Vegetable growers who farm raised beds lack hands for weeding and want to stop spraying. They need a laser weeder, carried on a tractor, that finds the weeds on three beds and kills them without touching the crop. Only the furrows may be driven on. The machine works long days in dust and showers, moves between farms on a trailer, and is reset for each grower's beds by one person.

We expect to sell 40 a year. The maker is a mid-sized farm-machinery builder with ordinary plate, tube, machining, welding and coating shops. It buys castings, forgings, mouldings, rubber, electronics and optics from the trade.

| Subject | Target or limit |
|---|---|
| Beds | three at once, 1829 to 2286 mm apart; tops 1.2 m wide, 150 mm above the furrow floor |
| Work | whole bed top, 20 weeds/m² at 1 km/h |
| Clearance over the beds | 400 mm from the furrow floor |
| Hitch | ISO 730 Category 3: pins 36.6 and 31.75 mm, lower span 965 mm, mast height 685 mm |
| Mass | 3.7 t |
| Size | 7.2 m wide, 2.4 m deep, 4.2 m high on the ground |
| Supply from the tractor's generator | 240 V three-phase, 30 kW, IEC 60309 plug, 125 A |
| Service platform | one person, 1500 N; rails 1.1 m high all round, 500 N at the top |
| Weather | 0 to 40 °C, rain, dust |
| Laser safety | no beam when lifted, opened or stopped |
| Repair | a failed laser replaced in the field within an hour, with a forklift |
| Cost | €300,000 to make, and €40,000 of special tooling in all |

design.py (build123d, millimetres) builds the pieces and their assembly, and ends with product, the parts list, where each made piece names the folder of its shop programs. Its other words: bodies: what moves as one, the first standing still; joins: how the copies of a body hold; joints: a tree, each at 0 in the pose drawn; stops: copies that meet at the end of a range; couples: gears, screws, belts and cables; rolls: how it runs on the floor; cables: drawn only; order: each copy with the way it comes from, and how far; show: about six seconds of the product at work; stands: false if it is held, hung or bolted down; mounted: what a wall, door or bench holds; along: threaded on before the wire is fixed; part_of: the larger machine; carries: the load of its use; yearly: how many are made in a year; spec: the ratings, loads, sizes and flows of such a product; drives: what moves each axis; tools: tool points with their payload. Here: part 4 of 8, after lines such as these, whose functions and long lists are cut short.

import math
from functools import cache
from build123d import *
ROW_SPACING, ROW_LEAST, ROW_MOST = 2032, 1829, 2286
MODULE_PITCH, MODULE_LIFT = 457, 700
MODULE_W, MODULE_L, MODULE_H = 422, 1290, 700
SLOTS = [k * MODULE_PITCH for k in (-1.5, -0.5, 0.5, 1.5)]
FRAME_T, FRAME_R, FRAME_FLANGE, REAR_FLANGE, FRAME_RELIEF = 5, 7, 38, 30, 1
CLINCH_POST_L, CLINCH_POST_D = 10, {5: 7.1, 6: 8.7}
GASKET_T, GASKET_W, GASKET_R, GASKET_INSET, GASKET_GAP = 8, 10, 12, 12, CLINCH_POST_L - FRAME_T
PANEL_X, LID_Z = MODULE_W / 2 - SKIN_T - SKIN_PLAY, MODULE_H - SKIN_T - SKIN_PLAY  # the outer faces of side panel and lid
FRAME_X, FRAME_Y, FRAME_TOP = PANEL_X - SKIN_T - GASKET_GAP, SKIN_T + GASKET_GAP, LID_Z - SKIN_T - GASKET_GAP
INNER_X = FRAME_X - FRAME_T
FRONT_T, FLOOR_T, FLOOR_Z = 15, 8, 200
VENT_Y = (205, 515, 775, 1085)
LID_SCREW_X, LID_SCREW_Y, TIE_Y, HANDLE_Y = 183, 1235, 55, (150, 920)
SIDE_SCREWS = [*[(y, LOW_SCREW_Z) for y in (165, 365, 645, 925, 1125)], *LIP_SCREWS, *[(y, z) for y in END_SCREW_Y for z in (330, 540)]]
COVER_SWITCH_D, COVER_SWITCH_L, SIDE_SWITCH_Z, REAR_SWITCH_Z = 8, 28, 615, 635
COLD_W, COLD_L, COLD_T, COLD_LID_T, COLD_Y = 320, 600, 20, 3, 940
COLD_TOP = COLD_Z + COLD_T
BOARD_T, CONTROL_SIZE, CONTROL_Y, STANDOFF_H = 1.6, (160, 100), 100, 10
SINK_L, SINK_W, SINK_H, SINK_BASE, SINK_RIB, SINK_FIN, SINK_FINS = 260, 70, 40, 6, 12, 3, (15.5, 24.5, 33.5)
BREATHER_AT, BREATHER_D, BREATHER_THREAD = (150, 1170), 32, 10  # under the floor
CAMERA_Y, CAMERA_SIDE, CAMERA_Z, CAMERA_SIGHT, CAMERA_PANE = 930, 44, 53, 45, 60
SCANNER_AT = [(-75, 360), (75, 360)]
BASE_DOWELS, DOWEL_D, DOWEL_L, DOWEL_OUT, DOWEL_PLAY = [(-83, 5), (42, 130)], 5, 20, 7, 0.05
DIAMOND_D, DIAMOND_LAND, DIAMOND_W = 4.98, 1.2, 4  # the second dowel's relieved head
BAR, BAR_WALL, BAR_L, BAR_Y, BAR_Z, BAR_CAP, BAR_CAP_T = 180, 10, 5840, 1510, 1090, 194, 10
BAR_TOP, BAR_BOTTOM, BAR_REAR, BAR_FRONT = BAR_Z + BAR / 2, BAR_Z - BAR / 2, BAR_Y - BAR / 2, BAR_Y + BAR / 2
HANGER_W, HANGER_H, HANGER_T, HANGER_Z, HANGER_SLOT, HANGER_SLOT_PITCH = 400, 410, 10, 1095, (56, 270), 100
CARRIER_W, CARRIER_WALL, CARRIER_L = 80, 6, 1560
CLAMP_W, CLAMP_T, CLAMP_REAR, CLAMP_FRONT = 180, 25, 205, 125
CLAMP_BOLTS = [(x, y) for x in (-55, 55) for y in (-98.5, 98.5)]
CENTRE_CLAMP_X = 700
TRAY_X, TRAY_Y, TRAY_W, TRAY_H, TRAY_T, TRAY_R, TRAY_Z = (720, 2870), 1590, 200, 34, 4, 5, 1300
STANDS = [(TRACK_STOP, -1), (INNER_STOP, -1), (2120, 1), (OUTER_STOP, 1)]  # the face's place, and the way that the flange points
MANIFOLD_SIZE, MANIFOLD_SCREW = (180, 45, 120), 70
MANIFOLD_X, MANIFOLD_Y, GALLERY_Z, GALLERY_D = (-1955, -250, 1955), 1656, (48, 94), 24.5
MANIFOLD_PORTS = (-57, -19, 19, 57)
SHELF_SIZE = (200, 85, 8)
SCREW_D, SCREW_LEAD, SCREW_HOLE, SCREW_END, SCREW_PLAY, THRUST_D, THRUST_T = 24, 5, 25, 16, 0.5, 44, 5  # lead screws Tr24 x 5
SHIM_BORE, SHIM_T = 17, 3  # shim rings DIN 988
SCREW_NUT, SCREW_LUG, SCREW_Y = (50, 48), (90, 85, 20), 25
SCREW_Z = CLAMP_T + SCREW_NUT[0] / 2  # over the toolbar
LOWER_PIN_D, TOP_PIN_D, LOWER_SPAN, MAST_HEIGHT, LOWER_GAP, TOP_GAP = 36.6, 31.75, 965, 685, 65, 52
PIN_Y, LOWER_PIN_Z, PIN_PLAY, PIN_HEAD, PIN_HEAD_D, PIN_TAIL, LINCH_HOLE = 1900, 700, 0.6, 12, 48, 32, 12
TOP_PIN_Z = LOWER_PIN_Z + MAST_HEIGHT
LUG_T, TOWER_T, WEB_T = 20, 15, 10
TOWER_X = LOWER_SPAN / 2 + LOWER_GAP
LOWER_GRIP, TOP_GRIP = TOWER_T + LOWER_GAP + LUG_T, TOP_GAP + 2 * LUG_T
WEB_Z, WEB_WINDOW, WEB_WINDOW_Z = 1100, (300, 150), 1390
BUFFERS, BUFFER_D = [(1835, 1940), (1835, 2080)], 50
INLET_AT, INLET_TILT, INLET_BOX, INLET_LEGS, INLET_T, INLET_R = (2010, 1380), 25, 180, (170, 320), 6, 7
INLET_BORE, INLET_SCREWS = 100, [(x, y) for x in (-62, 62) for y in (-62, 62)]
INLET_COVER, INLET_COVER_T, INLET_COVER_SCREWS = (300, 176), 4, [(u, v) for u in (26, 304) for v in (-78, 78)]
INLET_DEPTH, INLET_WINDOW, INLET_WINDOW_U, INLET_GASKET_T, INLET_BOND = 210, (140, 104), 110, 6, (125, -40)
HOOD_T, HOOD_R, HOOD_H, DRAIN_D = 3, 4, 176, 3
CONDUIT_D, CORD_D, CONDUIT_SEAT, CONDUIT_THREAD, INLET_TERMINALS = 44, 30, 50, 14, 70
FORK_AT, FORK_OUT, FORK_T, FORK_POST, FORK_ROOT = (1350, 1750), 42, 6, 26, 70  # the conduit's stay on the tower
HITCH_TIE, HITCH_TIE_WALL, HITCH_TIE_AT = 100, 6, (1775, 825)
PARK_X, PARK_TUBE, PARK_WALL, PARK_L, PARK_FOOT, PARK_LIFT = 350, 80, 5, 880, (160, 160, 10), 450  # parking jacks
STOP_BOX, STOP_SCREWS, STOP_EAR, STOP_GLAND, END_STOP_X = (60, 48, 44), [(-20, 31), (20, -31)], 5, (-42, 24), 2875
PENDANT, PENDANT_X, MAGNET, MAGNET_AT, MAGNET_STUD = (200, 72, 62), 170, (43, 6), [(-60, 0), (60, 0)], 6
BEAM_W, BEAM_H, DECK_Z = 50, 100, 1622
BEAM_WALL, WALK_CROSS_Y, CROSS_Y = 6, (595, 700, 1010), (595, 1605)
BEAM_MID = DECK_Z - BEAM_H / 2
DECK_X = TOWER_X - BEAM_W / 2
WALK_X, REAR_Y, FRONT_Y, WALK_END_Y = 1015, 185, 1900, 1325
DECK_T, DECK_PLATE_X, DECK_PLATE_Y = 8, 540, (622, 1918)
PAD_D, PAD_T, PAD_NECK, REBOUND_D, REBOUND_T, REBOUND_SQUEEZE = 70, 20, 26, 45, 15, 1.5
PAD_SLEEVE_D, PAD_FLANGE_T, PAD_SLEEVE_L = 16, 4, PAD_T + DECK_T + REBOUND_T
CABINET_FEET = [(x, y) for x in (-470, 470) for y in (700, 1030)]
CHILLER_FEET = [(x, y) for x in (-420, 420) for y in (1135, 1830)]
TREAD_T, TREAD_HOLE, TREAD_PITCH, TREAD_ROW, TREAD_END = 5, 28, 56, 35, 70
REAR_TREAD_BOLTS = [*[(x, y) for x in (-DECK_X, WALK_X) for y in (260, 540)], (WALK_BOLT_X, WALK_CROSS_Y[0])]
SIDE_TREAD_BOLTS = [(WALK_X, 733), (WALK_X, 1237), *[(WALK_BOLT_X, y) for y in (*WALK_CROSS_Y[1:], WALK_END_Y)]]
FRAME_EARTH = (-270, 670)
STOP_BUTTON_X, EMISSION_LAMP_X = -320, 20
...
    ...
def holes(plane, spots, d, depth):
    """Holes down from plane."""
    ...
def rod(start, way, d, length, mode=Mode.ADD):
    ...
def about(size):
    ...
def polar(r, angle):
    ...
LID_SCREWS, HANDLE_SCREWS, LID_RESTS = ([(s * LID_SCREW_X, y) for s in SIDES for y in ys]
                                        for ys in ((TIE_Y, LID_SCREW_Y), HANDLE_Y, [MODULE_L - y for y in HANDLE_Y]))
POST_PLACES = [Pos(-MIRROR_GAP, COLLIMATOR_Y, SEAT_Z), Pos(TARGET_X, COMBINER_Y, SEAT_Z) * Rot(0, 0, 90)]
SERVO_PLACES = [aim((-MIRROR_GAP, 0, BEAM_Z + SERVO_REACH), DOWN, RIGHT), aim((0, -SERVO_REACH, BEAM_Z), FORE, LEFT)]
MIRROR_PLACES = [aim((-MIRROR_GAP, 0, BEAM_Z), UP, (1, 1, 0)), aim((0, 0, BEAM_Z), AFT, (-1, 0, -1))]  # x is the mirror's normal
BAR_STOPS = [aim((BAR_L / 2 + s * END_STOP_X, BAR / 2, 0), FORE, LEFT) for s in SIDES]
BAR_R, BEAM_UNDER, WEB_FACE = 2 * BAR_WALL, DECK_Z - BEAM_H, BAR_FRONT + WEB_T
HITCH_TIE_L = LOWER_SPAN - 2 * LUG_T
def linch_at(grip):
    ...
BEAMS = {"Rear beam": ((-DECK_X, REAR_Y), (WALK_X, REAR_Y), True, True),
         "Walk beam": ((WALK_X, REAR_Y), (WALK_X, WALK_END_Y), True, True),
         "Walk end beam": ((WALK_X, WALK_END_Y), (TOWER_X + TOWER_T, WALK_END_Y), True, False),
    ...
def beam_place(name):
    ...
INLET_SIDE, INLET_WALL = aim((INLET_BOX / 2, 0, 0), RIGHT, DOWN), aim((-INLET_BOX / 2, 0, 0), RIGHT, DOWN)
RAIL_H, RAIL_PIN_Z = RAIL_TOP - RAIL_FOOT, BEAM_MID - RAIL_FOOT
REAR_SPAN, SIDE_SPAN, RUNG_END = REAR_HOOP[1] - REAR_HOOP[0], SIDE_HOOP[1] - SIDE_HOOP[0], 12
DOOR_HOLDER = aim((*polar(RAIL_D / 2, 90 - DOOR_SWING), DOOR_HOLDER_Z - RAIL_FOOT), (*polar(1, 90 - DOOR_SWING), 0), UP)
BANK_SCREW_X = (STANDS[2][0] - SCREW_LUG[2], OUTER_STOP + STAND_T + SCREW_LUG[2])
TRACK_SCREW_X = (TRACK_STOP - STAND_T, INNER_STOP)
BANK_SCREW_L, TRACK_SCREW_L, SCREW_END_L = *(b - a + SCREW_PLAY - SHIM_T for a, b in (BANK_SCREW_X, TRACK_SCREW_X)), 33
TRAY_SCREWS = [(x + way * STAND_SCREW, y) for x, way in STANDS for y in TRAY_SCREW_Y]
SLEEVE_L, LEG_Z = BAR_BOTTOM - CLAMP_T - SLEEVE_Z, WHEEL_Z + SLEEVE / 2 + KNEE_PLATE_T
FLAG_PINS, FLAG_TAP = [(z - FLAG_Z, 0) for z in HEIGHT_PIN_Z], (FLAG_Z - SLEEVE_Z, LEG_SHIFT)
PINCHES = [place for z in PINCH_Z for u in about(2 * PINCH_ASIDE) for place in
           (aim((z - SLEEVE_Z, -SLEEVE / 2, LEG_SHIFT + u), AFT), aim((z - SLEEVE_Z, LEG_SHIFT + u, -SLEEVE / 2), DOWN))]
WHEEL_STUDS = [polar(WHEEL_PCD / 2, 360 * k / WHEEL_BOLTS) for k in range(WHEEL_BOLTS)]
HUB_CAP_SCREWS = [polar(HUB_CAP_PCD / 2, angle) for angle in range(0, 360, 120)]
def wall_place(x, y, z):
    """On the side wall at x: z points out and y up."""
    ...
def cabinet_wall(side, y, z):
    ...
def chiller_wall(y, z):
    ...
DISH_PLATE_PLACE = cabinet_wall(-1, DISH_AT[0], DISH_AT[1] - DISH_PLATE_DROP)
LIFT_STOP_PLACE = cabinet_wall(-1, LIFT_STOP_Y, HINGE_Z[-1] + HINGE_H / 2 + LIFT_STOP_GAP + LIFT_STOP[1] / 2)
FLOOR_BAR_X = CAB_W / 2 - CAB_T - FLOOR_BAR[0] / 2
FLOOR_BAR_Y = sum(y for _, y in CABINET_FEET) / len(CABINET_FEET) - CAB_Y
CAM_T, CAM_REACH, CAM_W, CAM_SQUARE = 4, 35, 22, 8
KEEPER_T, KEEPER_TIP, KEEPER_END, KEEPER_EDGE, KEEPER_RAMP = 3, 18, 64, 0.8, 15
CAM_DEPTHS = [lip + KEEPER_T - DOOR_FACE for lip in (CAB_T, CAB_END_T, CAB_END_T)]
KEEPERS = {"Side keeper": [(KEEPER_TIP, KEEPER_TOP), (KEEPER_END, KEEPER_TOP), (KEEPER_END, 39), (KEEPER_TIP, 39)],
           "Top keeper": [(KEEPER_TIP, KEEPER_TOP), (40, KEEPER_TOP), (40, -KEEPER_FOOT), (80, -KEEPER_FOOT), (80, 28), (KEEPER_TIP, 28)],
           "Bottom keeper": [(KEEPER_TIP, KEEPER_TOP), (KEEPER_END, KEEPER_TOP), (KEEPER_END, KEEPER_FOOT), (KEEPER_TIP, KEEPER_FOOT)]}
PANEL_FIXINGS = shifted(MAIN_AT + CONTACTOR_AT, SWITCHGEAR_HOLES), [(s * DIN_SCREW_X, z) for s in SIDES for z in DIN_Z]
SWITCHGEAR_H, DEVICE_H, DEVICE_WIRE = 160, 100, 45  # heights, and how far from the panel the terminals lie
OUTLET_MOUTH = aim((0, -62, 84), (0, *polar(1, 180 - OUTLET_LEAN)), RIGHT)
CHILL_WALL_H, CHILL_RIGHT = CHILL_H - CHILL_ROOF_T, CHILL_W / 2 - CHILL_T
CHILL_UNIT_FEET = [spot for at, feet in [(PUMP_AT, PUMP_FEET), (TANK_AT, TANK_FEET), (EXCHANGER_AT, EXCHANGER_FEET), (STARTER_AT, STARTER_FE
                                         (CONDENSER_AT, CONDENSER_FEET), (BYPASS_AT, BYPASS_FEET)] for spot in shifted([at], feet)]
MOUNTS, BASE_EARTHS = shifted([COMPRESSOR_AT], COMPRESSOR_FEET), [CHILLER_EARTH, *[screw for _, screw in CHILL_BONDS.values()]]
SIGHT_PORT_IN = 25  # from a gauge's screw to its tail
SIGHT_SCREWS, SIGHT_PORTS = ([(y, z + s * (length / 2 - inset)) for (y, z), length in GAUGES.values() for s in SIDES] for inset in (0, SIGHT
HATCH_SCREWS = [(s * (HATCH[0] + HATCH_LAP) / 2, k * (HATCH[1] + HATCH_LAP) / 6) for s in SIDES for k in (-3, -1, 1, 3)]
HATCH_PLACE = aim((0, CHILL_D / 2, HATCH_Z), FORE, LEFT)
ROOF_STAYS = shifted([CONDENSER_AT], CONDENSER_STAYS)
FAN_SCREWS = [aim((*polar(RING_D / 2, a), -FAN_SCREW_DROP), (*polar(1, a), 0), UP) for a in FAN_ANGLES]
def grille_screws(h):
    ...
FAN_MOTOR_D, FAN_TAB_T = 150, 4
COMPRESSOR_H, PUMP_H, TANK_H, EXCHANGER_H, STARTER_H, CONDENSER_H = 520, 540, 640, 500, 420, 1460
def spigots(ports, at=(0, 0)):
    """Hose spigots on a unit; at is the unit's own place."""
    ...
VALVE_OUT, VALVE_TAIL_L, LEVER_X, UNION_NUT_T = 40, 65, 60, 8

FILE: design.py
def valve(thread, bore, tails, way, size):
    """An elbow, a ball valve along x, and hose tails."""
    with BuildPart() as part:
        rod((0, 0, -14), UP, thread, 14)
        rod((0, 0, 0), UP, 36, VALVE_OUT)
        rod((-20, 0, VALVE_OUT), RIGHT, 38, max(tails) + 40)
        extrude(Plane.YZ.offset(35) * (Pos(0, VALVE_OUT) * hexagon(46)), 50)
        for x in tails:
            rod((x, 0, VALVE_OUT), way, size, VALVE_TAIL_L)
            rod((x, 0, VALVE_OUT), way, TAIL_BORE[size], VALVE_TAIL_L, CUT)
        rod((LEVER_X, 0, VALVE_OUT + 14), UP, 14, 12, CUT)
        rod((0, 0, -14), UP, bore - 1, VALVE_OUT + 14, CUT)
        rod((-14, 0, VALVE_OUT), RIGHT, bore, max(tails) + 28, CUT)
    return part.part


@cache
def make_coolant_valve():
    return valve(G1, 26, VALVE_TAILS, FORE, MAIN_BORE)


@cache
def make_bleed_valve():
    return valve(G34, 20, VALVE_TAILS[1:], AFT, BLEED_BORE)


@cache
def make_valve_lever():
    with BuildPart() as lever:
        rod((LEVER_X, 0, VALVE_OUT + 14), UP, 14, 21)
        extrude(Plane.XY.offset(VALVE_OUT + 35) * rounded(110, 20, 8, [(LEVER_X + 40, 0)]), 6)
    return lever.part


@cache
def make_sight_glass(length):
    with BuildPart() as glass:
        extrude(rounded(22, length + 24, 8), 4)
        extrude(Plane.XY.offset(4) * rounded(14, length - 24, 6), 12)
        holes(Plane.XY.offset(4), [(0, v) for v in about(length)], CLEAR[5], 4)
        spigots([((0, v, 0), DOWN, BLEED_BORE) for v in about(length - 2 * SIGHT_PORT_IN)])
    return glass.part


# ---------------------------------------------------------------- Standard parts

@cache
def make_cap_screw(d, length):
    with BuildPart() as screw:
        Cylinder(CAP_HEAD[d] / 2, d, align=STANDING)
        Cylinder(d / 2, length, align=HANGING)
        extrude(Plane.XY.offset(d) * hexagon(0.8 * d), -d / 2, mode=CUT)
    return screw.part


@cache
def make_button_screw(d, length):
    head, h = BUTTON_HEAD[d]
    with BuildPart() as screw:
        revolve(turned([(0, -length), (d / 2, -length), (d / 2, 0), (head / 2, 0), (head / 2, 0.15 * h), (0.42 * d, h), (0, h)]))
        extrude(Plane.XY.offset(h) * hexagon(0.6 * d), -0.6 * h, mode=CUT)
    return screw.part


@cache
def make_bolt(d, length):
    with BuildPart() as bolt:
        extrude(hexagon(HEXAGON[d][0]), HEXAGON[d][1])
        Cylinder(d / 2, length, align=HANGING)
    return bolt.part


@cache
def make_nut(d, flats=None, h=None):
    with BuildPart() as nut:
        extrude(hexagon(flats or HEXAGON[d][0]), h or HEXAGON[d][2])
        Cylinder(d / 2, h or HEXAGON[d][2], align=STANDING, mode=CUT)
    return nut.part


@cache
def make_lock_nut(d):
    collar, h = NYLON_COLLAR[d]
    with BuildPart() as nut:
        add(make_nut(d))
        extrude(tube_section(collar, (collar - d) / 2), h)
    return nut.part


@cache
def make_clinch_nut(d):
    shank, body, h = CLINCH[d]
    with BuildPart() as nut:
        revolve(turned([(d / 2, -0.9), (shank / 2, -0.9), (shank / 2, 0), (body / 2, 0), (body / 2, h), (d / 2, h)]))
    return nut.part


@cache
def make_clinch_standoff(d, floor=0):
    """A blind one has a floor."""
    with BuildPart() as standoff:
        Cylinder(CLINCH_POST_D[d] / 2, CLINCH_POST_L, align=STANDING)
        holes(Plane.XY.offset(CLINCH_POST_L), [(0, 0)], d, CLINCH_POST_L - floor)
    return standoff.part


@cache
def make_clinch_stud():
    with BuildPart() as stud:
        Cylinder(BOND_STUD_D / 2, BOND_STUD_L, align=STANDING)
        chamfer(stud.edges().sort_by(Axis.Z)[-1], 0.6)
    return stud.part


@cache
def make_eye_bolt(d, eye, shank):
    """DIN 580."""
    with BuildPart() as bolt:
        revolve(turned([(0, -shank), (d / 2, -shank), (d / 2, 0), (0.28 * eye, 0), (0.22 * eye, 0.2 * eye), (0, 0.2 * eye)]))
        with Locations(Plane.XZ * Pos(0, 0.51 * eye)):
            Torus(0.39 * eye, 0.1 * eye)
    return bolt.part


@cache
def make_linchpin(d, length):
    """A pin with a sprung ring."""
    with BuildPart() as pin:
        revolve(turned([(0, -length), (d / 2 - 2, -length), (d / 2, 4 - length), (d / 2, 0), (0.8 * d, 0), (0.8 * d, d), (0, d)]))
        with Locations((0, -2 * d, d / 2)):
            Torus(2 * d, d / 6)
    return pin.part


@cache
def make_fitting(thread, length, flats, profile, bore=0, stub=None):
    """A screwed fitting: a thread below z = 0 (and a stub (d, length) past it), a hexagon, then a turned profile of (radius, z)."""
    below = [(stub[0] / 2, -length - stub[1]), (stub[0] / 2, -length)] if stub else []
    corners = [*below, (thread / 2, -length), (thread / 2, 0), (profile[0][0], 0), *profile]
    with BuildPart() as fitting:
        revolve(turned([(bore / 2, corners[0][1]), *corners, (bore / 2, corners[-1][1])]))
        if flats:
            with BuildSketch():
                add(hexagon(flats))
                Circle(profile[0][0] - 0.5, mode=CUT)
            extrude(amount=profile[0][1])
    return fitting.part


@cache
def make_hose_tail(thread, length, flats, h, size, reach):
    return make_fitting(thread, length, flats, ((size / 2, h), (size / 2, reach)), TAIL_BORE[size])


@cache
def make_gland():
    """M16, its seal drawn up on a signal lead."""
    return make_fitting(16, 8, 20, ((9, 5), (9, 18), (7, 22)), SIGNAL_D)


@cache
def make_breather():
    """Lets the closed module's air in and out as it warms and cools. The membrane across its bore is not drawn."""
    with BuildPart() as breather:
        add(make_fitting(BREATHER_D, BREATHER_THREAD, 36, ((17, 6), (17, 14), (14, 17))))
        rod((0, 0, -BREATHER_THREAD), UP, 24, BREATHER_THREAD + 13, CUT)
        for way in (RIGHT, FORE, LEFT, AFT):
            rod((0, 0, 10), way, 4, BREATHER_D, CUT)  # ports under the cap
    return breather.part


@cache
def make_conduit_gland():
    """Its outer seal closes on the conduit, and its inner grip on the cord."""
    r, end = CONDUIT_BORE / 2, CONDUIT_GLAND_L
    with BuildPart() as gland:
        extrude(hexagon(75), 16)
        revolve(turned([(0, -CONDUIT_THREAD), (r, -CONDUIT_THREAD), (r, 0), (34, 0), (34, 45), (39, 45), (39, 85), (31, end), (0, end)]))
        holes(Plane.XY.offset(end), [(0, 0)], CONDUIT_D, end - CONDUIT_SEAT)
        holes(Plane.XY.offset(end), [(0, 0)], CORD_D, end + CONDUIT_THREAD)
    return gland.part


@cache
def make_dowel():
    with BuildPart() as dowel:
        Cylinder(DOWEL_D / 2, DOWEL_L, align=STANDING)
        chamfer(dowel.edges().filter_by(GeomType.CIRCLE), EDGE)
    return dowel.part


@cache
def make_diamond_pin():
    """Its head bears on two lands at +y and -y, and takes up 0.13 of pitch error along x, which points to the round dowel."""
    r, land, w = DIAMOND_D / 2, DIAMOND_LAND / 2, DIAMOND_W / 2
    edge = math.sqrt(r ** 2 - land ** 2)
    with BuildPart() as pin:
        add(make_dowel())
        extrude(tube_section(2 * DIAMOND_D, r), DOWEL_OUT, mode=CUT)
        relief = outline([(land, DOWEL_D), (land, edge), (w, 0), (land, -edge), (land, -DOWEL_D), (DOWEL_D, -DOWEL_D), (DOWEL_D, DOWEL_D)])
        for turn in (0, 180):
            extrude(Rot(0, 0, turn) * relief, DOWEL_OUT, dir=UP, mode=CUT)
    return pin.part


@cache
def make_standoff():
    with BuildPart() as standoff:
        extrude(hexagon(5.5), STANDOFF_H)
        Cylinder(1.5, 6, align=HANGING)
        holes(Plane.XY.offset(STANDOFF_H), [(0, 0)], 3, 7)
    return standoff.part


@cache
def make_grommet(wall):
    r = GROMMET_HOLE / 2
    with BuildPart() as grommet:
        revolve(turned([(5.5, -wall - 2), (r, -wall - 2), (r + 1, -wall), (r, -wall), (r, 0), (r + 3, 0), (r + 2, 3), (5.5, 3)]))
    return grommet.part


@cache
def make_pad(d, t, neck, wall, bore):
    """The carrying half of a rubber mount; its neck lines the hole in the wall."""
    with BuildPart() as pad:
        revolve(turned([(bore / 2, -wall), (neck / 2, -wall), (neck / 2, 0), (d / 2, 0), (d / 2, t), (bore / 2, t)]))
    return pad.part


@cache
def make_flanged_sleeve(bolt, d, length, flange, t):
    with BuildPart() as sleeve:
        revolve(turned([(CLEAR[bolt] / 2, -length), (d / 2, -length), (d / 2, 0), (flange / 2, 0), (flange / 2, t), (CLEAR[bolt] / 2, t)]))
    return sleeve.part


BUFFER_L = TOWER_X - CHILL_W / 2


@cache
def make_buffer():
    with BuildPart() as buffer:
        Cylinder(BUFFER_D / 2, BUFFER_L, align=HANGING)
        holes(Plane.XY, [(0, 0)], 10, 16)
    return buffer.part


# ---------------------------------------------------------------- Where the copies stand

def within(units, places):
    return [unit * place for unit in units for place in places]


def spread(spots, z=0):
    return [Pos(x, y, z) for x, y in spots]


def facing_aft(x, y, z):
    return aim((x, y, z), AFT, RIGHT)


def facing_fore(x, y, z):
    return aim((x, y, z), FORE, RIGHT)


def facing_down(x, y, z):
    return aim((x, y, z), DOWN, RIGHT)


BANK_X = [-ROW_SPACING, 0, ROW_SPACING]
STATIONS = [(bank, x) for bank in range(3) for x in SLOTS]
MODULES = [Pos(BANK_X[bank] + x, 0, MODULE_LIFT) for bank, x in STATIONS]
SCANNERS = within(MODULES, spread(SCANNER_AT, FLOOR_Z))
SERVOS, MIRRORS = within(SCANNERS, SERVO_PLACES), within(SCANNERS, MIRROR_PLACES)
POSTS = within(SCANNERS, POST_PLACES)
COLD_PLATES = within(MODULES, [Pos(0, COLD_Y, COLD_TOP)])
LIGHT_Z = FLOOR_Z - FLOOR_T - SINK_H
LIGHTS = within(MODULES, [facing_down(0, y, LIGHT_Z) for y in VENT_Y])
CONTROLS = within(MODULES, [Pos(0, CONTROL_Y, FLOOR_Z)])
CAMERA_BRACKETS = within(MODULES, [Pos(0, CAMERA_Y + CAMERA_SIDE / 2, FLOOR_Z)])
CASSETTES = within(SCANNERS, [Pos(0, 0, -FLOOR_T)])
COVER_SWITCHES = {**{("lid", s): aim((s * LID_SCREW_X, MODULE_L / 2, FRAME_TOP - FRAME_T), DOWN, FORE) for s in SIDES},
                  **{("side", s): aim((s * INNER_X, MODULE_L / 2, SIDE_SWITCH_Z), (-s, 0, 0)) for s in SIDES},
                  ("rear", 0): facing_fore(0, FRAME_Y + FRAME_T, REAR_SWITCH_Z)}
HANDLES = within(MODULES, [Pos(0, y, LID_Z) for y in HANDLE_Y])
LID_PAIR = [(s * LID_SCREW_X, 0) for s in SIDES]
SIDE_STANDOFFS = [at for s in SIDES for at in [*[aim((s * INNER_X, y, z), (s, 0, 0)) for y, z in SIDE_SCREWS],
                                               *spread([spot for spot in LID_SCREWS if s * spot[0] > 0], FRAME_TOP - FRAME_T)]]

CLAMP_X = [x + s * (MODULE_PITCH if x else CENTRE_CLAMP_X) for x in BANK_X for s in SIDES]
UPPER_CLAMP_Z, LOWER_CLAMP_Z = BAR_TOP + CLAMP_T / 2, BAR_BOTTOM - CLAMP_T / 2
ALL_CLAMPS = [Pos(x, BAR_Y, 0) for x in CLAMP_X + [s * WHEEL_X for s in SIDES]]
MANIFOLDS = [Pos(x, MANIFOLD_Y, TRAY_Z + TRAY_T) for x in MANIFOLD_X]
MANIFOLD_ENDS = {(k, s): [MANIFOLDS[k] * aim((s * MANIFOLD_SIZE[0] / 2, 0, z), (s, 0, 0)) for z in GALLERY_Z] for k in range(3) for s in SIDES}
AXLES = [aim((s * WHEEL_X, WHEEL_Y, WHEEL_Z), (s, 0, 0), FORE) for s in SIDES]
SCRAPER_FIXINGS = [aim((s * (WHEEL_X + ARM_FACE - ARM_W), y, z), (-s, 0, 0)) for s in SIDES for y, z in SCRAPER_BOLTS]
LEGS = [Pos(s * WHEEL_X, BAR_Y, 0) for s in SIDES]
FLAGS = within(LEGS, [aim((SLEEVE / 2, -LEG_SHIFT, FLAG_Z), RIGHT, UP)])
JACKS = [Pos(s * WHEEL_X, JACK_Y, 0) for s in SIDES]
SLEEVES = within(LEGS, [aim((0, 0, SLEEVE_Z), RIGHT, UP)])
SOCKETS = [*[Pos(x, RAIL_Y, 0) for x in (POST_X, *REAR_HOOP)], *[Pos(RAIL_X, y, 0) * Rot(0, 0, 90) for y in SIDE_HOOP],
           *[Pos(WALK_X - RAIL_X - DECK_X, SIDE_HOOP[0] + y, 0) * Rot(0, 0, -90) for y in (REAR_SPAN, 0)],
           *[Pos(x, WALK_END_Y + (BEAM_W + SOCKET_D) / 2, 0) * Rot(0, 0, 180) for x in REAR_HOOP[::-1]]]
NARROW_HOOPS = [SOCKETS[1], SOCKETS[5], SOCKETS[7]]
COUPLED = {"Left coupler": (SOCKETS[6].position, SOCKETS[0].position), "Right coupler": (SOCKETS[2].position, SOCKETS[3].position),
           "Front coupler": (SOCKETS[4].position, SOCKETS[7].position)}
COUPLERS = {name: [aim((a + b) / 2 + Vector(0, 0, z), (b - a).cross(Vector(UP)), b - a) for z in COUPLER_Z] for name, (a, b) in COUPLED.items()}
COUPLER_SPAN = {name: (b - a).length for name, (a, b) in COUPLED.items()}
COUPLER_FACES = within([at for places in COUPLERS.values() for at in places], [Pos(0, 0, COUPLER_GAP / 2 + COUPLER_T)])


def on_screw_line(x, way):
    return aim((x, BAR_Y + SCREW_Y, BAR_TOP + SCREW_Z), (way, 0, 0), (0, way, 0))


BANK_SCREWS, TRACK_SCREWS = ([on_screw_line(s * xs[1], s) for s in SIDES] for xs in (BANK_SCREW_X, TRACK_SCREW_X))
TOOLBAR = Pos(-BAR_L / 2, BAR_Y, BAR_Z)
PARKS = [Pos(s * PARK_X, HITCH_TIE_AT[0] + (HITCH_TIE + PARK_TUBE) / 2, PARK_LIFT + PARK_FOOT[2]) for s in SIDES]
STOP_BOXES = [facing_aft(STOP_BUTTON_X, REAR_Y - BEAM_W / 2, BEAM_MID), *within([TOOLBAR], BAR_STOPS)]
EMISSION_LAMP = facing_aft(EMISSION_LAMP_X, REAR_Y - BEAM_W / 2, BEAM_MID)
CAB_PENDANT = aim((PENDANT_X, FRONT_Y + BEAM_W / 2 + MAGNET[1], BEAM_MID), FORE, LEFT)
HITCH_PINS = [*[aim((s * (TOWER_X + TOWER_T), PIN_Y, LOWER_PIN_Z), (-s, 0, 0), UP) for s in SIDES], aim((-TOP_GRIP / 2, PIN_Y, TOP_PIN_Z), RIGHT, UP)]
INLET = aim((-TOWER_X - TOWER_T - INLET_BOX / 2, *INLET_AT), (0, *polar(1, -INLET_TILT)), LEFT)
INLET_GLAND, INLET_STANDOFFS = INLET * Pos(0, 0, -INLET_DEPTH) * Rot(180, 0, 0), within([INLET * INLET_SIDE], spread(INLET_COVER_SCREWS, -INLET_T))
COVER_PLACE = INLET * INLET_SIDE * Pos(0, 0, CLINCH_POST_L - INLET_T)
CONDUIT_STAY = facing_aft(-TOWER_X - TOWER_T - FORK_OUT, *FORK_AT)

CABINET, CHILLER = Pos(0, CAB_Y, CAB_Z), Pos(0, CHILL_Y, CAB_Z)
PANEL = CABINET * facing_aft(0, PANEL_Y, 0)
LATCH_PLACES = [CABINET * facing_aft(x, DOOR_FACE, z) for x, z in LATCHES]
CAMS = [latch * Pos(0, 0, -depth) for latch, depth in zip(LATCH_PLACES, CAM_DEPTHS)]
DOOR_BOSS = CABINET * facing_fore(DOOR_EARTH[0], DOOR_FACE + CAB_T, DOOR_EARTH[1])
DOOR_TUBES = CABINET * Pos(0, -DOOR_GAP - DOOR_TUBE / 2, CAB_H / 2)
HINGES = [CABINET * Pos(*HINGE_AT, z) for z in HINGE_Z]
OUTLET, SIGNAL_PLUG, COOLER = CABINET * cabinet_wall(-1, *OUTLET_AT), CABINET * cabinet_wall(-1, *AUX_AT), CABINET * cabinet_wall(1, *COOLER_AT)

CONDUIT_GLAND = CABINET * cabinet_wall(-1, *CONDUIT_AT)
CONNECTOR_PLACES = [CABINET * cabinet_wall(-1, *spot) for spot in CONNECTORS]
DISH_SLOPE = polar(1, DISH_TILT)
DISH = CABINET * aim((-CAB_W / 2 - DISH_PLATE[2], *DISH_AT), (-DISH_SLOPE[1], 0, DISH_SLOPE[0]), (-DISH_SLOPE[0], 0, -DISH_SLOPE[1]))
MAST = Pos(CAB_W / 2 + SOCKET_D / 2, CAB_Y + MAST_Y, 0)
MAST_PIN_Z = CAB_Z + MAST_SOCKET_Z + BEAM_H / 2
MAST_SOCKET = MAST * Pos(0, 0, CAB_Z + MAST_SOCKET_Z) * Rot(0, 0, 90)
SOCKET_CLAMPS = within([*within(SOCKETS, [Pos(0, 0, BEAM_UNDER)]), MAST_SOCKET], [facing_aft(0, 0, z) for z in SOCKET_SCREW_Z])
ANTENNA_ARMS = [MAST * Pos(0, 0, z) * Rot(0, 0, bearing) for z, bearing in ANTENNAS]
ANTENNA_PLACES = within(ANTENNA_ARMS, [Pos(ANTENNA_ARM, 0, 0)])
CABINET_EYES = [CABINET * Pos(s * EYE_AT[0], EYE_AT[1], CAB_H) for s in SIDES]
CHILL_PANEL = CHILLER * wall_place(CHILL_W / 2, 0, 0)
CHILL_FIXINGS = within([CHILLER * chiller_wall(0, 0), CHILL_PANEL], spread(CHILL_PANEL_SCREWS))
GRILLE_FIXINGS = [CHILL_PANEL * Pos(u, z + v) for z, h in GRILLES for u, v in grille_screws(h)]
SIGHT_FIXINGS, WALL_FIXINGS = ([CHILLER * chiller_wall(*spot) for spot in spots] for spots in (SIGHT_SCREWS, WALL_SCREWS))
UNION_PLACES = [CHILLER * aim((-CHILL_W / 2, y, z), LEFT, FORE) for y, z in UNIONS]
VALVES = within(UNION_PLACES, [Pos(0, 0, UNION_L)])
FAN = CHILLER * Pos(0, 0, CHILL_H + RING_H)
HATCH_FIXINGS = within([CHILLER * HATCH_PLACE], spread(HATCH_SCREWS))
FILLER = CHILLER * Pos(*FILLER_AT, CHILL_H)
GLANDS = [*[CABINET * cabinet_wall(*spot) for spot in WALL_GLANDS.values()], CHILLER * chiller_wall(*CHILL_SIGNAL)]
BOOT_PLACES = [CABINET * cabinet_wall(*spot) for spot in BOOTS.values()]
BUFFER_PLACES = [aim((s * TOWER_X, y, z), (s, 0, 0)) for s in SIDES for y, z in BUFFERS]
FLIP = Rot(180, 0, 0)
GASKET_SINK = Pos(0, 0, (GASKET_GAP - GASKET_T) / 2)  # a gasket is drawn free, about the middle of its gap
DECK_MOUNTS = [facing_down(x, y, DECK_Z) for x, y in CABINET_FEET + CHILLER_FEET]
COMPRESSOR_MOUNTS = within([CHILLER], spread(MOUNTS, PAN_T + MOUNT_T + UNIT_FOOT_T))
LINKS = [CABINET * Pos(x, CAB_D, CHILL_H) for x, _ in LINK_BOLTS]
# The head of each bonding stud, pointing inward, and its sheet's thickness
BONDS = {"Inlet bracket": (INLET * INLET_WALL * Pos(*INLET_BOND), INLET_T),
         "Chiller front": (CHILLER * facing_aft(FRONT_BOND[0], CHILL_D / 2, FRONT_BOND[1]), CHILL_T),
         "Chiller wall": (CHILLER * chiller_wall(*WALL_BOND) * FLIP, CHILL_T),
         "Chiller panel": (CHILL_PANEL * Pos(*PANEL_BOND) * FLIP, CHILL_T),
         "Service hatch": (CHILLER * facing_aft(HATCH_BOND[0], CHILL_D / 2 + CHILL_T, HATCH_BOND[1]), CHILL_T)}


def behind(places, depth):
    """On the far side of a wall, facing back."""
    return within(places, [Pos(0, 0, -depth) * FLIP])


def in_chiller(spot, z=0):
    return [CHILLER * Pos(*spot, PAN_T + z)]


SCREW_ENDS = behind(BANK_SCREWS, BANK_SCREW_L) + behind(TRACK_SCREWS, TRACK_SCREW_L)


PLACES = {
    # Frame
    "Toolbar": [TOOLBAR],
    "Toolbar cap": [aim((s * BAR_L / 2, BAR_Y, BAR_Z), (s, 0, 0), FORE) for s in SIDES],
    "Tower side": [Pos(s * (TOWER_X + TOWER_T / 2), BAR_Y, BAR_Z) for s in SIDES],
    "Lower lug": [Pos(s * (LOWER_SPAN - LUG_T) / 2, BAR_Y, BAR_Z) for s in SIDES],
    "Top lug": [Pos(s * (TOP_GAP + LUG_T) / 2, BAR_Y, BAR_Z) for s in SIDES],
    "Tower web": [Pos(0, BAR_FRONT, WEB_Z)],
    "Hitch tie": [Pos(-HITCH_TIE_L / 2, *HITCH_TIE_AT)],
    "Clevis spacer": [Pos(x, *HITCH_TIE_AT) for x in (-TOWER_X, LOWER_SPAN / 2)],
    "Parking jack": PARKS,
    "Parking leg": PARKS,
    "Screw lug": [on_screw_line(s * (x - way * SCREW_LUG[2] / 2), s) for s in SIDES for x, way in zip(BANK_SCREW_X, SIDES)],
    "Manifold shelf": [Pos(MANIFOLD_X[1], WEB_FACE, TRAY_Z + TRAY_T)],
    **{name: [beam_place(name)] for name in BEAMS},
    "Cross beam": [Pos(0, y - CROSS_Y[0], 0) * beam_place("Cross beam") for y in CROSS_Y],
    "Walk cross beam": [Pos(0, y - WALK_CROSS_Y[0], 0) * beam_place("Walk cross beam") for y in WALK_CROSS_Y],
    "Deck plate": [Pos(0, 0, DECK_Z)],
    "Inlet bracket": [INLET],
    "Inlet hood": [INLET],
    "Inlet floor": [INLET * Pos(0, -HOOD_H / 2, 0)],
    "Inlet standoff": INLET_STANDOFFS,
    "Inlet gasket": [INLET * INLET_SIDE * Pos(INLET_WINDOW_U, 0)],
    "Inlet cover": [COVER_PLACE],
    "Inlet cover screw": within([COVER_PLACE], spread(INLET_COVER_SCREWS, INLET_COVER_T)),
    "Inlet gland": [INLET_GLAND],
    "Inlet gland nut": behind([INLET_GLAND], HOOD_T),
    "Conduit stay": [CONDUIT_STAY],
    "Bond stud": [at for at, _ in BONDS.values()],
    "Bond washer": [at * Pos(0, 0, t) for at, t in BONDS.values()],
    "Bond nut": [at * Pos(0, 0, t + BOND_WASHER[2]) for at, t in BONDS.values()],
    "Rail socket": within(SOCKETS, [Pos(0, 0, BEAM_UNDER)]),
    "Left stand": [Pos(s * x, BAR_Y, BAR_TOP) for s in SIDES for x, way in STANDS if s * way < 0],
    "Right stand": [Pos(s * x, BAR_Y, BAR_TOP) for s in SIDES for x, way in STANDS if s * way > 0],
    "Lower pin": HITCH_PINS[:2],
    "Top pin": HITCH_PINS[2:],
    "Linchpin": [pin * aim((d / 2, 0, linch_at(grip)), RIGHT, AFT) for pin, d, grip in
                 zip(HITCH_PINS, (LOWER_PIN_D, LOWER_PIN_D, TOP_PIN_D), (LOWER_GRIP, LOWER_GRIP, TOP_GRIP))],
    "Inlet flange": [INLET],
    "Inlet shroud": [INLET * Pos(0, 0, 30)],
    "Inlet screw": within([INLET], spread(INLET_SCREWS, 30)),
    "Stop box": STOP_BOXES,
    "Stop button": within(STOP_BOXES, [Pos(0, 0, STOP_BOX[2])]),
    "Emission lamp": [EMISSION_LAMP],
    "Stop box screw": within([*STOP_BOXES, EMISSION_LAMP], spread(STOP_SCREWS, STOP_EAR)),
    "Cab pendant": [CAB_PENDANT],
    "Cab stop button": [CAB_PENDANT * Pos(-60, 0, PENDANT[2])],
    "Pendant magnet": behind(within([CAB_PENDANT], spread(MAGNET_AT)), 0),
    "Frame earth screw": [facing_down(*FRAME_EARTH, DECK_Z)],
    # Platform
    "Rear tread": [Pos(0, 0, DECK_Z)],
    "Side tread": [Pos(0, 0, DECK_Z)],
    "Tread screw": spread(REAR_TREAD_BOLTS + SIDE_TREAD_BOLTS, DECK_Z + TREAD_T),
    "Rope post": [SOCKETS[0] * Pos(0, 0, RAIL_FOOT)],
    "Door holder": [SOCKETS[0] * Pos(0, 0, RAIL_FOOT) * DOOR_HOLDER],
    "Rear hoop": within(NARROW_HOOPS, [Pos(0, 0, RAIL_FOOT)]),
    "Side hoop": [SOCKETS[3] * Pos(0, 0, RAIL_FOOT)],
    "Rear rung": within(NARROW_HOOPS, [Pos(0, 0, z) for z in RUNG_Z]),
    "Side rung": [SOCKETS[3] * Pos(0, 0, z) for z in RUNG_Z],
    "Rope eye": [socket * Rot(0, 0, turn) * Pos(RAIL_D / 2, 0, z) for socket, turn in zip(SOCKETS, (0, 180)) for z in ROPE_Z],
    **{name: within(places, [Location(), FLIP]) for name, places in COUPLERS.items()},
    "Coupler bolt": COUPLER_FACES,
    "Coupler nut": behind(COUPLER_FACES, COUPLER_GAP + 2 * COUPLER_T),
    "Rail pin": [*within(SOCKETS, [aim((-SOCKET_D / 2, 0, BEAM_MID), LEFT, AFT)]), MAST * aim((0, SOCKET_D / 2, MAST_PIN_Z), FORE, LEFT)],
    "Socket bush": within(SOCKET_CLAMPS, [Pos(0, 0, SOCKET_D / 2 - SOCKET_WALL)]),
    "Socket screw": within(SOCKET_CLAMPS, [Pos(0, 0, RAIL_D / 2 + SOCKET_SCREW_L)]),
    # Trays and manifolds
    "Left tray": [Pos(0, TRAY_Y, TRAY_Z)],
    "Right tray": [Pos(0, TRAY_Y, TRAY_Z)],
    "Tray screw": [Pos(s * x, TRAY_Y + y, TRAY_Z + TRAY_T) for s in SIDES for x, y in TRAY_SCREWS],
    "Manifold": MANIFOLDS,
    "Manifold screw": [at * facing_down(s * MANIFOLD_SCREW, 0, -t) for at, t in zip(MANIFOLDS, (TRAY_T, SHELF_SIZE[2], TRAY_T)) for s in SIDES],
    "Branch tail": within(MANIFOLDS, [facing_aft(x, -MANIFOLD_SIZE[1] / 2, z) for x in MANIFOLD_PORTS for z in GALLERY_Z]),
    "Main tail": [at for end in ((0, 1), (1, -1), (1, 1), (2, -1)) for at in MANIFOLD_ENDS[end]],
    "Gallery plug": MANIFOLD_ENDS[0, -1] + MANIFOLD_ENDS[2, 1],
    # Bank carriers
    "Carrier beam": [Pos(x - CARRIER_L / 2, MODULE_L + HANGER_T + CARRIER_W / 2, BAR_Z) for x in BANK_X],
    "Hanger": [Pos(x + u, MODULE_L, HANGER_Z) for x in BANK_X for u in SLOTS],
    "Upper bank clamp": [Pos(x, BAR_Y, UPPER_CLAMP_Z) for x in CLAMP_X],
    "Lower bank clamp": [Pos(x, BAR_Y, LOWER_CLAMP_Z) for x in CLAMP_X],
    "Clamp bolt": within(ALL_CLAMPS, spread(CLAMP_BOLTS, BAR_TOP + CLAMP_T)),
    "Clamp nut": within(ALL_CLAMPS, [facing_down(x, y, BAR_BOTTOM - CLAMP_T) for x, y in CLAMP_BOLTS]),
    "Tie channel": [Pos(x, TIE_Y, MODULE_LIFT + LID_Z) for x in BANK_X],
    # Lead screws
    "Bank screw": BANK_SCREWS,
    "Track screw": TRACK_SCREWS,
    "Bank nut": [on_screw_line(s * (ROW_SPACING + MODULE_PITCH), s) for s in SIDES],
    "Track nut": [on_screw_line(s * WHEEL_X, s) for s in SIDES],
    "Thrust shim": SCREW_ENDS,
    "Thrust washer": within(SCREW_ENDS, [Pos(0, 0, SHIM_T)]),
    "Thrust nut": within(SCREW_ENDS, [Pos(0, 0, SHIM_T + THRUST_T)]),
    # Gauge wheels
    "Leg clamp": within(LEGS, [Pos(0, 0, LOWER_CLAMP_Z), Pos(0, 0, UPPER_CLAMP_Z)]),
    "Leg sleeve": SLEEVES,
    "Pinch screw": within(within(SLEEVES, PINCHES), [Pos(0, 0, PINCH_L - (SLEEVE - LEG) / 2 - LEG_SHIFT)]),
    "Pinch nut": within(SLEEVES, PINCHES),
    "Leg": within(LEGS, [aim((LEG_SHIFT, -LEG_SHIFT, LEG_Z), RIGHT, UP)]),
    "Pin flag": FLAGS,
    "Height pin": within(FLAGS, [facing_down(x, y, FLAG_T) for x, y in FLAG_PINS]),
    "Flag bolt": within(FLAGS, [Pos(0, 0, FLAG_T)]),
    "Jack lug": within(LEGS, [Pos(0, -LEG / 2 - LEG_SHIFT, JACK_Z[0]), Pos(0, -SLEEVE / 2, JACK_Z[1])]),
    "Jack screw": within(JACKS, [Pos(0, 0, JACK_Z[1] + 50)]),
    "Jack nut": within(JACKS, [facing_down(0, 0, JACK_Z[0]), Pos(0, 0, JACK_Z[0] + JACK_LUG[2]), facing_down(0, 0, JACK_Z[1]), Pos(0, 0, JACK_Z[1] + JACK_LUG[2])]),
    "Knee": [aim((s * (WHEEL_X + KNEE_U[0]), BAR_Y, WHEEL_Z), UP, (s, 0, 0)) for s in SIDES],
    "Knee cap": [aim((s * (WHEEL_X + u), BAR_Y, WHEEL_Z), (s * way, 0, 0), FORE) for s in SIDES for u, way in zip(KNEE_U, SIDES)],
    "Knee plate": [aim((s * WHEEL_X, BAR_Y, WHEEL_Z + v * (SLEEVE + KNEE_PLATE_T) / 2), (0, 0, s), (s, 0, 0)) for s in SIDES for v in SIDES],
    "Height switch": [Pos(s * (WHEEL_X + HEIGHT_SWITCH_AT[0]), BAR_Y + HEIGHT_SWITCH_AT[1], WHEEL_Z - SLEEVE / 2) for s in SIDES],
    "Wheel arm": [aim((s * (WHEEL_X + ARM_U), ARM_END, WHEEL_Z), (0, 0, s), FORE) for s in SIDES],
    "Arm cap": [facing_aft(s * (WHEEL_X + ARM_U), ARM_END, WHEEL_Z) for s in SIDES],
    "Spindle": AXLES,
    "Hub": AXLES,
    "Bearing cone": within(AXLES, [FLIP * Pos(0, 0, BEARING_U - BEARING_T), Pos(0, 0, BEARING_U - BEARING_T)]),
    "Bearing cup": within(AXLES, [FLIP * Pos(0, 0, BEARING_U - BEARING_T), Pos(0, 0, BEARING_U - BEARING_T)]),
    "Hub seal": within(AXLES, [Pos(0, 0, HUB_U[0] + 1)]),
    "Encoder ring": within(AXLES, [Pos(0, 0, HUB_U[0] + 1)]),
    "Encoder head": within(AXLES, [Pos(0, 0, ARM_FACE)]),
    "Encoder screw": within(AXLES, spread(ENCODER_SCREWS, ARM_FACE + 6)),
    "Spindle washer": within(AXLES, [Pos(0, 0, BEARING_U)]),
    "Spindle nut": within(AXLES, [Pos(0, 0, BEARING_U + SPINDLE_WASHER_T)]),
    "Hub cap": within(AXLES, [Pos(0, 0, HUB_U[1])]),
    "Hub cap screw": within(AXLES, spread(HUB_CAP_SCREWS, HUB_U[1] + HUB_CAP_T)),
    "Rim": AXLES,
    "Tyre": [aim((s * WHEEL_X, WHEEL_Y, WHEEL_Z), RIGHT, DOWN) for s in SIDES],
    "Wheel bolt": within(AXLES, spread(WHEEL_STUDS, HUB_FLANGE_U[1] + RIM_DISC_T)),
    "Scraper frame": [Pos(s * WHEEL_X, SCRAPER_Y[0], 0) for s in SIDES],
    "Scraper blade": [Pos(s * WHEEL_X, SCRAPER_Y[0], 0) for s in SIDES],
    "Arm bush": SCRAPER_FIXINGS,
    "Scraper bolt": SCRAPER_FIXINGS,
    # Power cabinet
    "Pad": spread(CABINET_FEET + CHILLER_FEET, DECK_Z + DECK_T),
    "Rebound pad": DECK_MOUNTS,
    "Pad sleeve": within(DECK_MOUNTS, [Pos(0, 0, REBOUND_T)]),
    "Weld nut": spread(CHILLER_FEET, CAB_Z + PAN_T),
    "Floor bar": [CABINET * Pos(s * FLOOR_BAR_X, FLOOR_BAR_Y, CAB_END_T) * Rot(0, 0, 90 - 90 * s) for s in SIDES],
    "Conduit clip": [CABINET * Pos(-CAB_W / 2, CLIP_Y, z) for z in CLIP_Z],
    "Deck bolt": within(DECK_MOUNTS, [Pos(0, 0, REBOUND_T + PAD_FLANGE_T)]),
    "Cabinet shell": [CABINET],
    "Cabinet floor": [CABINET],
    "Cabinet roof": [CABINET * Pos(0, 0, CAB_H) * Rot(0, 180, 0)],
    "Eye strap": CABINET_EYES,
    "Cabinet eye": within(CABINET_EYES, [Pos(0, 0, EYE_STRAP[2])]),
    "Cabinet eye nut": behind(CABINET_EYES, CAB_END_T),
    "Door": [CABINET * facing_fore(0, DOOR_FACE, CAB_H / 2)],
    "Door stile": [DOOR_TUBES * aim((s * (DOOR_FRAME[0] - DOOR_TUBE) / 2, 0, -DOOR_FRAME[1] / 2), LEFT, UP) for s in SIDES],
    "Door rail": [DOOR_TUBES * Pos(-DOOR_RAIL_L / 2, 0, s * (DOOR_FRAME[1] - DOOR_TUBE) / 2) for s in SIDES],
    "Door seal": [CABINET * facing_fore(0, -DOOR_GAP, CAB_H / 2)],
    "Hinge pin half": HINGES,
    "Hinge eye half": HINGES,
    "Lift stop": [CABINET * LIFT_STOP_PLACE],
    "Lift stop screw": within([CABINET * LIFT_STOP_PLACE], spread(LIFT_STOP_SCREWS, LIFT_STOP[2])),
    "Door boss": [DOOR_BOSS],
    "Door earth bolt": [DOOR_BOSS * Pos(0, 0, PANEL_BOSS[1])],
    "Latch housing": LATCH_PLACES[:1],
    "Latch handle": LATCH_PLACES[:1],
    "Edge latch housing": LATCH_PLACES[1:],
    "Edge latch insert": LATCH_PLACES[1:],
    "Latch nut": behind(LATCH_PLACES, CAB_T),
    "Latch cam": CAMS,
    "Cam screw": behind(CAMS, CAM_T),
    **{name: behind([cam], -KEEPER_T) for name, cam in zip(KEEPERS, CAMS)},
    "Panel boss": within([PANEL], spread(PANEL_BOSSES, -PANEL_T - PANEL_BOSS[1])),
    "Mounting panel": [PANEL],
    "Panel bolt": within([PANEL], spread(PANEL_BOSSES)),
    "Main breaker": within([PANEL], spread(MAIN_AT)),
    "Contactor": within([PANEL], spread(CONTACTOR_AT)),
    "Din rail": [PANEL * Pos(0, z) for z in DIN_Z],
    "Switchgear screw": within([PANEL], spread(PANEL_FIXINGS[0], 4) + spread(PANEL_FIXINGS[1], 1)),
    "Switchgear nut": behind(within([PANEL], spread(PANEL_FIXINGS[0] + PANEL_FIXINGS[1])), PANEL_T),
    "Safety relay": [PANEL * Pos(x, DIN_Z[0]) for x in (RELAY_X, LASER_RELAY_X)],
    "Control fuses": [PANEL * Pos(AUX_FUSE_X, DIN_Z[0])],
    "Control supply": [PANEL * Pos(AUX_SUPPLY_X, DIN_Z[0])],
    "Network switch": [PANEL * Pos(SWITCH_X, DIN_Z[0])],
    "Main computer": [PANEL * Pos(MAIN_COMPUTER_X, DIN_Z[0])],
    "Router": [PANEL * Pos(ROUTER_X, DIN_Z[0])],

    "Dish supply": [PANEL * Pos(DISH_SUPPLY_X, DIN_Z[0])],
    "Chiller breaker": [PANEL * Pos(BREAKER_X[1], DIN_Z[1])],
    "Branch breaker": [PANEL * Pos(x, DIN_Z[1]) for x in BREAKER_X if x != BREAKER_X[1]],
    "Busbar": [PANEL * Pos(0, DIN_Z[1] + DEVICE_H / 2)],
    "Terminal strip": [PANEL * Pos(0, DIN_Z[2])],
    "Connector": CONNECTOR_PLACES,
    "Connector screw": within(CONNECTOR_PLACES, spread(CONNECTOR_SCREWS, 5)) + within([SIGNAL_PLUG], spread(AUX_SCREWS, 5)),
    "Connector nut": behind(within(CONNECTOR_PLACES, spread(CONNECTOR_SCREWS)) + within([SIGNAL_PLUG], spread(AUX_SCREWS)), CAB_T),
    "Signal plug": [SIGNAL_PLUG],
    "Outlet": [OUTLET],
    "Outlet ring": [OUTLET * OUTLET_MOUTH],
    "Outlet plug": [OUTLET * OUTLET_MOUTH],
    "Outlet screw": within([OUTLET], spread(OUTLET_SCREWS, 8)),
    "Shell nut": behind(within([OUTLET], spread(OUTLET_SCREWS)) + within([CABINET * DISH_PLATE_PLACE], spread(DISH_PLATE_SCREWS))
                        + within([CABINET * LIFT_STOP_PLACE], spread(LIFT_STOP_SCREWS)), CAB_T),
    "Earth screw": [CABINET * Pos(*CABINET_EARTH, CAB_END_T)],
    "Earth nut": [CABINET * facing_down(*CABINET_EARTH, 0)],
    "Conduit gland": [CONDUIT_GLAND],
    "Conduit nut": behind([CONDUIT_GLAND], CAB_T),
    "Wall grommet": [CHILLER * chiller_wall(*CHILL_GROMMET)],
    "Wall gland": GLANDS,
    "Wall gland nut": behind(GLANDS, CAB_T),
    "Cable boot": BOOT_PLACES,
    "Cable boot nut": behind(BOOT_PLACES, CAB_T),
    "Floor gland": within([CABINET], spread(FLOOR_GLANDS.values(), CAB_END_T)),
    "Cooler": [COOLER],
    "Cooler filter": [COOLER * aim((-COOLER_SIZE[0] / 2, -80, COOLER_SIZE[2] / 2), LEFT, UP)],
    "Cooler screw": behind(within([COOLER], spread(COOLER_SCREWS)), CAB_T),
    "Dish plate": [CABINET * DISH_PLATE_PLACE],
    "Dish plate screw": within([CABINET * DISH_PLATE_PLACE], spread(DISH_PLATE_SCREWS, DISH_PLATE[2])),
    "Dish arm": [DISH],
    "Dish": [DISH],
    "Dish screw": behind(within([DISH], spread(DISH_SCREWS)), DISH_ARM_T),
    "Mast socket": [MAST_SOCKET],
    "Mast": [MAST * Pos(0, 0, MAST_PIN_Z - RAIL_PIN_Z) * Rot(0, 0, 90)],
    "Antenna arm": ANTENNA_ARMS,
    "Mast clamp": within(ANTENNA_ARMS, [Pos(0, 0, -ANTENNA_ARM_T)]),
    "GNSS antenna": ANTENNA_PLACES[:1],
    "Cellular antenna": ANTENNA_PLACES[1:],
    "Antenna nut": behind(ANTENNA_PLACES, ANTENNA_ARM_T),
    # Chiller
    "Chiller base": [CHILLER],
    "Chiller end": [CHILLER * Rot(0, 0, 180)],
    "Chiller front": [CHILLER],
    "Service hatch": [CHILLER * HATCH_PLACE],
    "Hatch screw": within(HATCH_FIXINGS, [Pos(0, 0, CHILL_T)]),
    "Hatch nut": behind(HATCH_FIXINGS, CHILL_T),
    "Filler neck": [FILLER],
    "Filler cap": [FILLER * Pos(0, 0, FILLER_H + 16)],
    "Filler nut": behind([FILLER], CHILL_ROOF_T),
    "Chiller wall": [CHILLER * Pos(-CHILL_RIGHT, 0, 0)],
    "Pocket pull": [CHILLER * chiller_wall(*GRIP_AT)],
    "Chiller roof": [CHILLER * Pos(0, 0, CHILL_WALL_H)],
    "Roof rim": [CHILLER * Pos(0, CHILL_D / 2, CHILL_H) * Rot(0, 0, 180)],
    "Casing link": LINKS,
    "Link bolt": [CABINET * facing_fore(x, CAB_D + LINK_T, z) for x, z in LINK_BOLTS],
    "Wall screw": WALL_FIXINGS,
    "Wall nut": behind(WALL_FIXINGS, CHILL_T),
    "Casing screw": [CHILLER * aim((x, s * CHILL_D / 2, PAN_SCREW_Z), (0, s, 0)) for s in SIDES for x in PAN_SCREWS],
    "Chiller panel": [CHILL_PANEL],
    "Chiller panel screw": CHILL_FIXINGS,
    "Chiller panel nut": behind(sorted(CHILL_FIXINGS, key=lambda at: -at.position.Y), 2 * CHILL_T),
    "Upper grille": [CHILL_PANEL * Pos(0, GRILLES[0][0])],
    "Lower grille": [CHILL_PANEL * Pos(0, GRILLES[1][0])],
    "Grille screw": within(GRILLE_FIXINGS, [Pos(0, 0, GRILLE_T)]),
    "Grille nut": behind(GRILLE_FIXINGS, CHILL_T),
    "Chiller eye": within([CHILLER], spread(CHILL_EYES, CHILL_H)),
    "Chiller eye nut": behind(within([CHILLER], spread(CHILL_EYES, CHILL_H)), CHILL_ROOF_T),
    "Roof grommet": [CHILLER * Pos(*FAN_GROMMET, CHILL_H)],
    "Fan ring": [FAN],
    "Fan motor": [FAN],
    "Fan rotor": [FAN],
    "Fan screw": within(within([FAN], FAN_SCREWS), [Pos(0, 0, FAN_TAB_T)]),
    "Fan nut": behind(within([FAN], FAN_SCREWS), RING_T + 0.05),
    "Chiller earth screw": within([CHILLER], spread(BASE_EARTHS, PAN_T)),
    "Compressor": in_chiller(COMPRESSOR_AT, MOUNT_T),
    "Compressor pad": behind(COMPRESSOR_MOUNTS, UNIT_FOOT_T),
    "Compressor rebound pad": COMPRESSOR_MOUNTS,
    "Compressor sleeve": within(COMPRESSOR_MOUNTS, [Pos(0, 0, MOUNT_CAP_T)]),
    "Compressor bolt": within(COMPRESSOR_MOUNTS, [Pos(0, 0, MOUNT_CAP_T + MOUNT_FLANGE_T)]),
    "Pump": in_chiller(PUMP_AT),
    "Tank": in_chiller(TANK_AT),
    "Plate exchanger": in_chiller(EXCHANGER_AT),
    "Chiller controller": in_chiller(STARTER_AT),
    "Condenser": in_chiller(CONDENSER_AT),
    "Condenser stay": within([CHILLER], spread(ROOF_STAYS, PAN_T + CONDENSER_H)),
    "Stay screw": within([CHILLER], spread(ROOF_STAYS, CHILL_H)),
    "Bypass valve": in_chiller(BYPASS_AT),
    "Pressure switch": within(in_chiller(COMPRESSOR_AT, MOUNT_T), [Pos(SENSOR_X, 0, COMPRESSOR_H)]),
    "Temperature probe": within(in_chiller(EXCHANGER_AT), [Pos(SENSOR_X, 0, EXCHANGER_H)]),
    "Flow switch": behind(UNION_PLACES[1:2], CHILL_T + UNION_NUT_T),
    "Chiller unit screw": within([CHILLER], spread(CHILL_UNIT_FEET, PAN_T + UNIT_FOOT_T)),
    "Union": UNION_PLACES[:2],
    "Union nut": behind(UNION_PLACES[:2], CHILL_T),
    "Bleed union": UNION_PLACES[2:],
    "Bleed union nut": behind(UNION_PLACES[2:], CHILL_T),
    "Coolant valve": VALVES[:2],
    "Coolant lever": VALVES[:2],
    "Bleed valve": VALVES[2:],
    "Bleed lever": VALVES[2:],
    "Chiller gland": [CHILLER * chiller_wall(*CHILL_INLET)],
    "Chiller gland nut": behind([CHILLER * chiller_wall(*CHILL_INLET)], CHILL_T),
    **{name: [CHILLER * chiller_wall(*at)] for name, (at, _) in GAUGES.items()},
    "Sight glass screw": within(SIGHT_FIXINGS, [Pos(0, 0, 4)]),
    "Sight glass nut": behind(SIGHT_FIXINGS, CHILL_T),
    "Buffer": BUFFER_PLACES,
    "Buffer washer": within(BUFFER_PLACES, [Pos(0, 0, TOWER_T)]),
    "Buffer bolt": within(BUFFER_PLACES, [Pos(0, 0, TOWER_T + 3)]),
}

MODULE_PARTS = {
    "Floor": within(MODULES, [Pos(0, 0, FLOOR_Z)]),
    "Side frame": within(MODULES, [Pos(0, MODULE_L / 2, 0) * Rot(0, 0, turn) * Pos(FRAME_X, 0, 0) for turn in (180, 0)]),
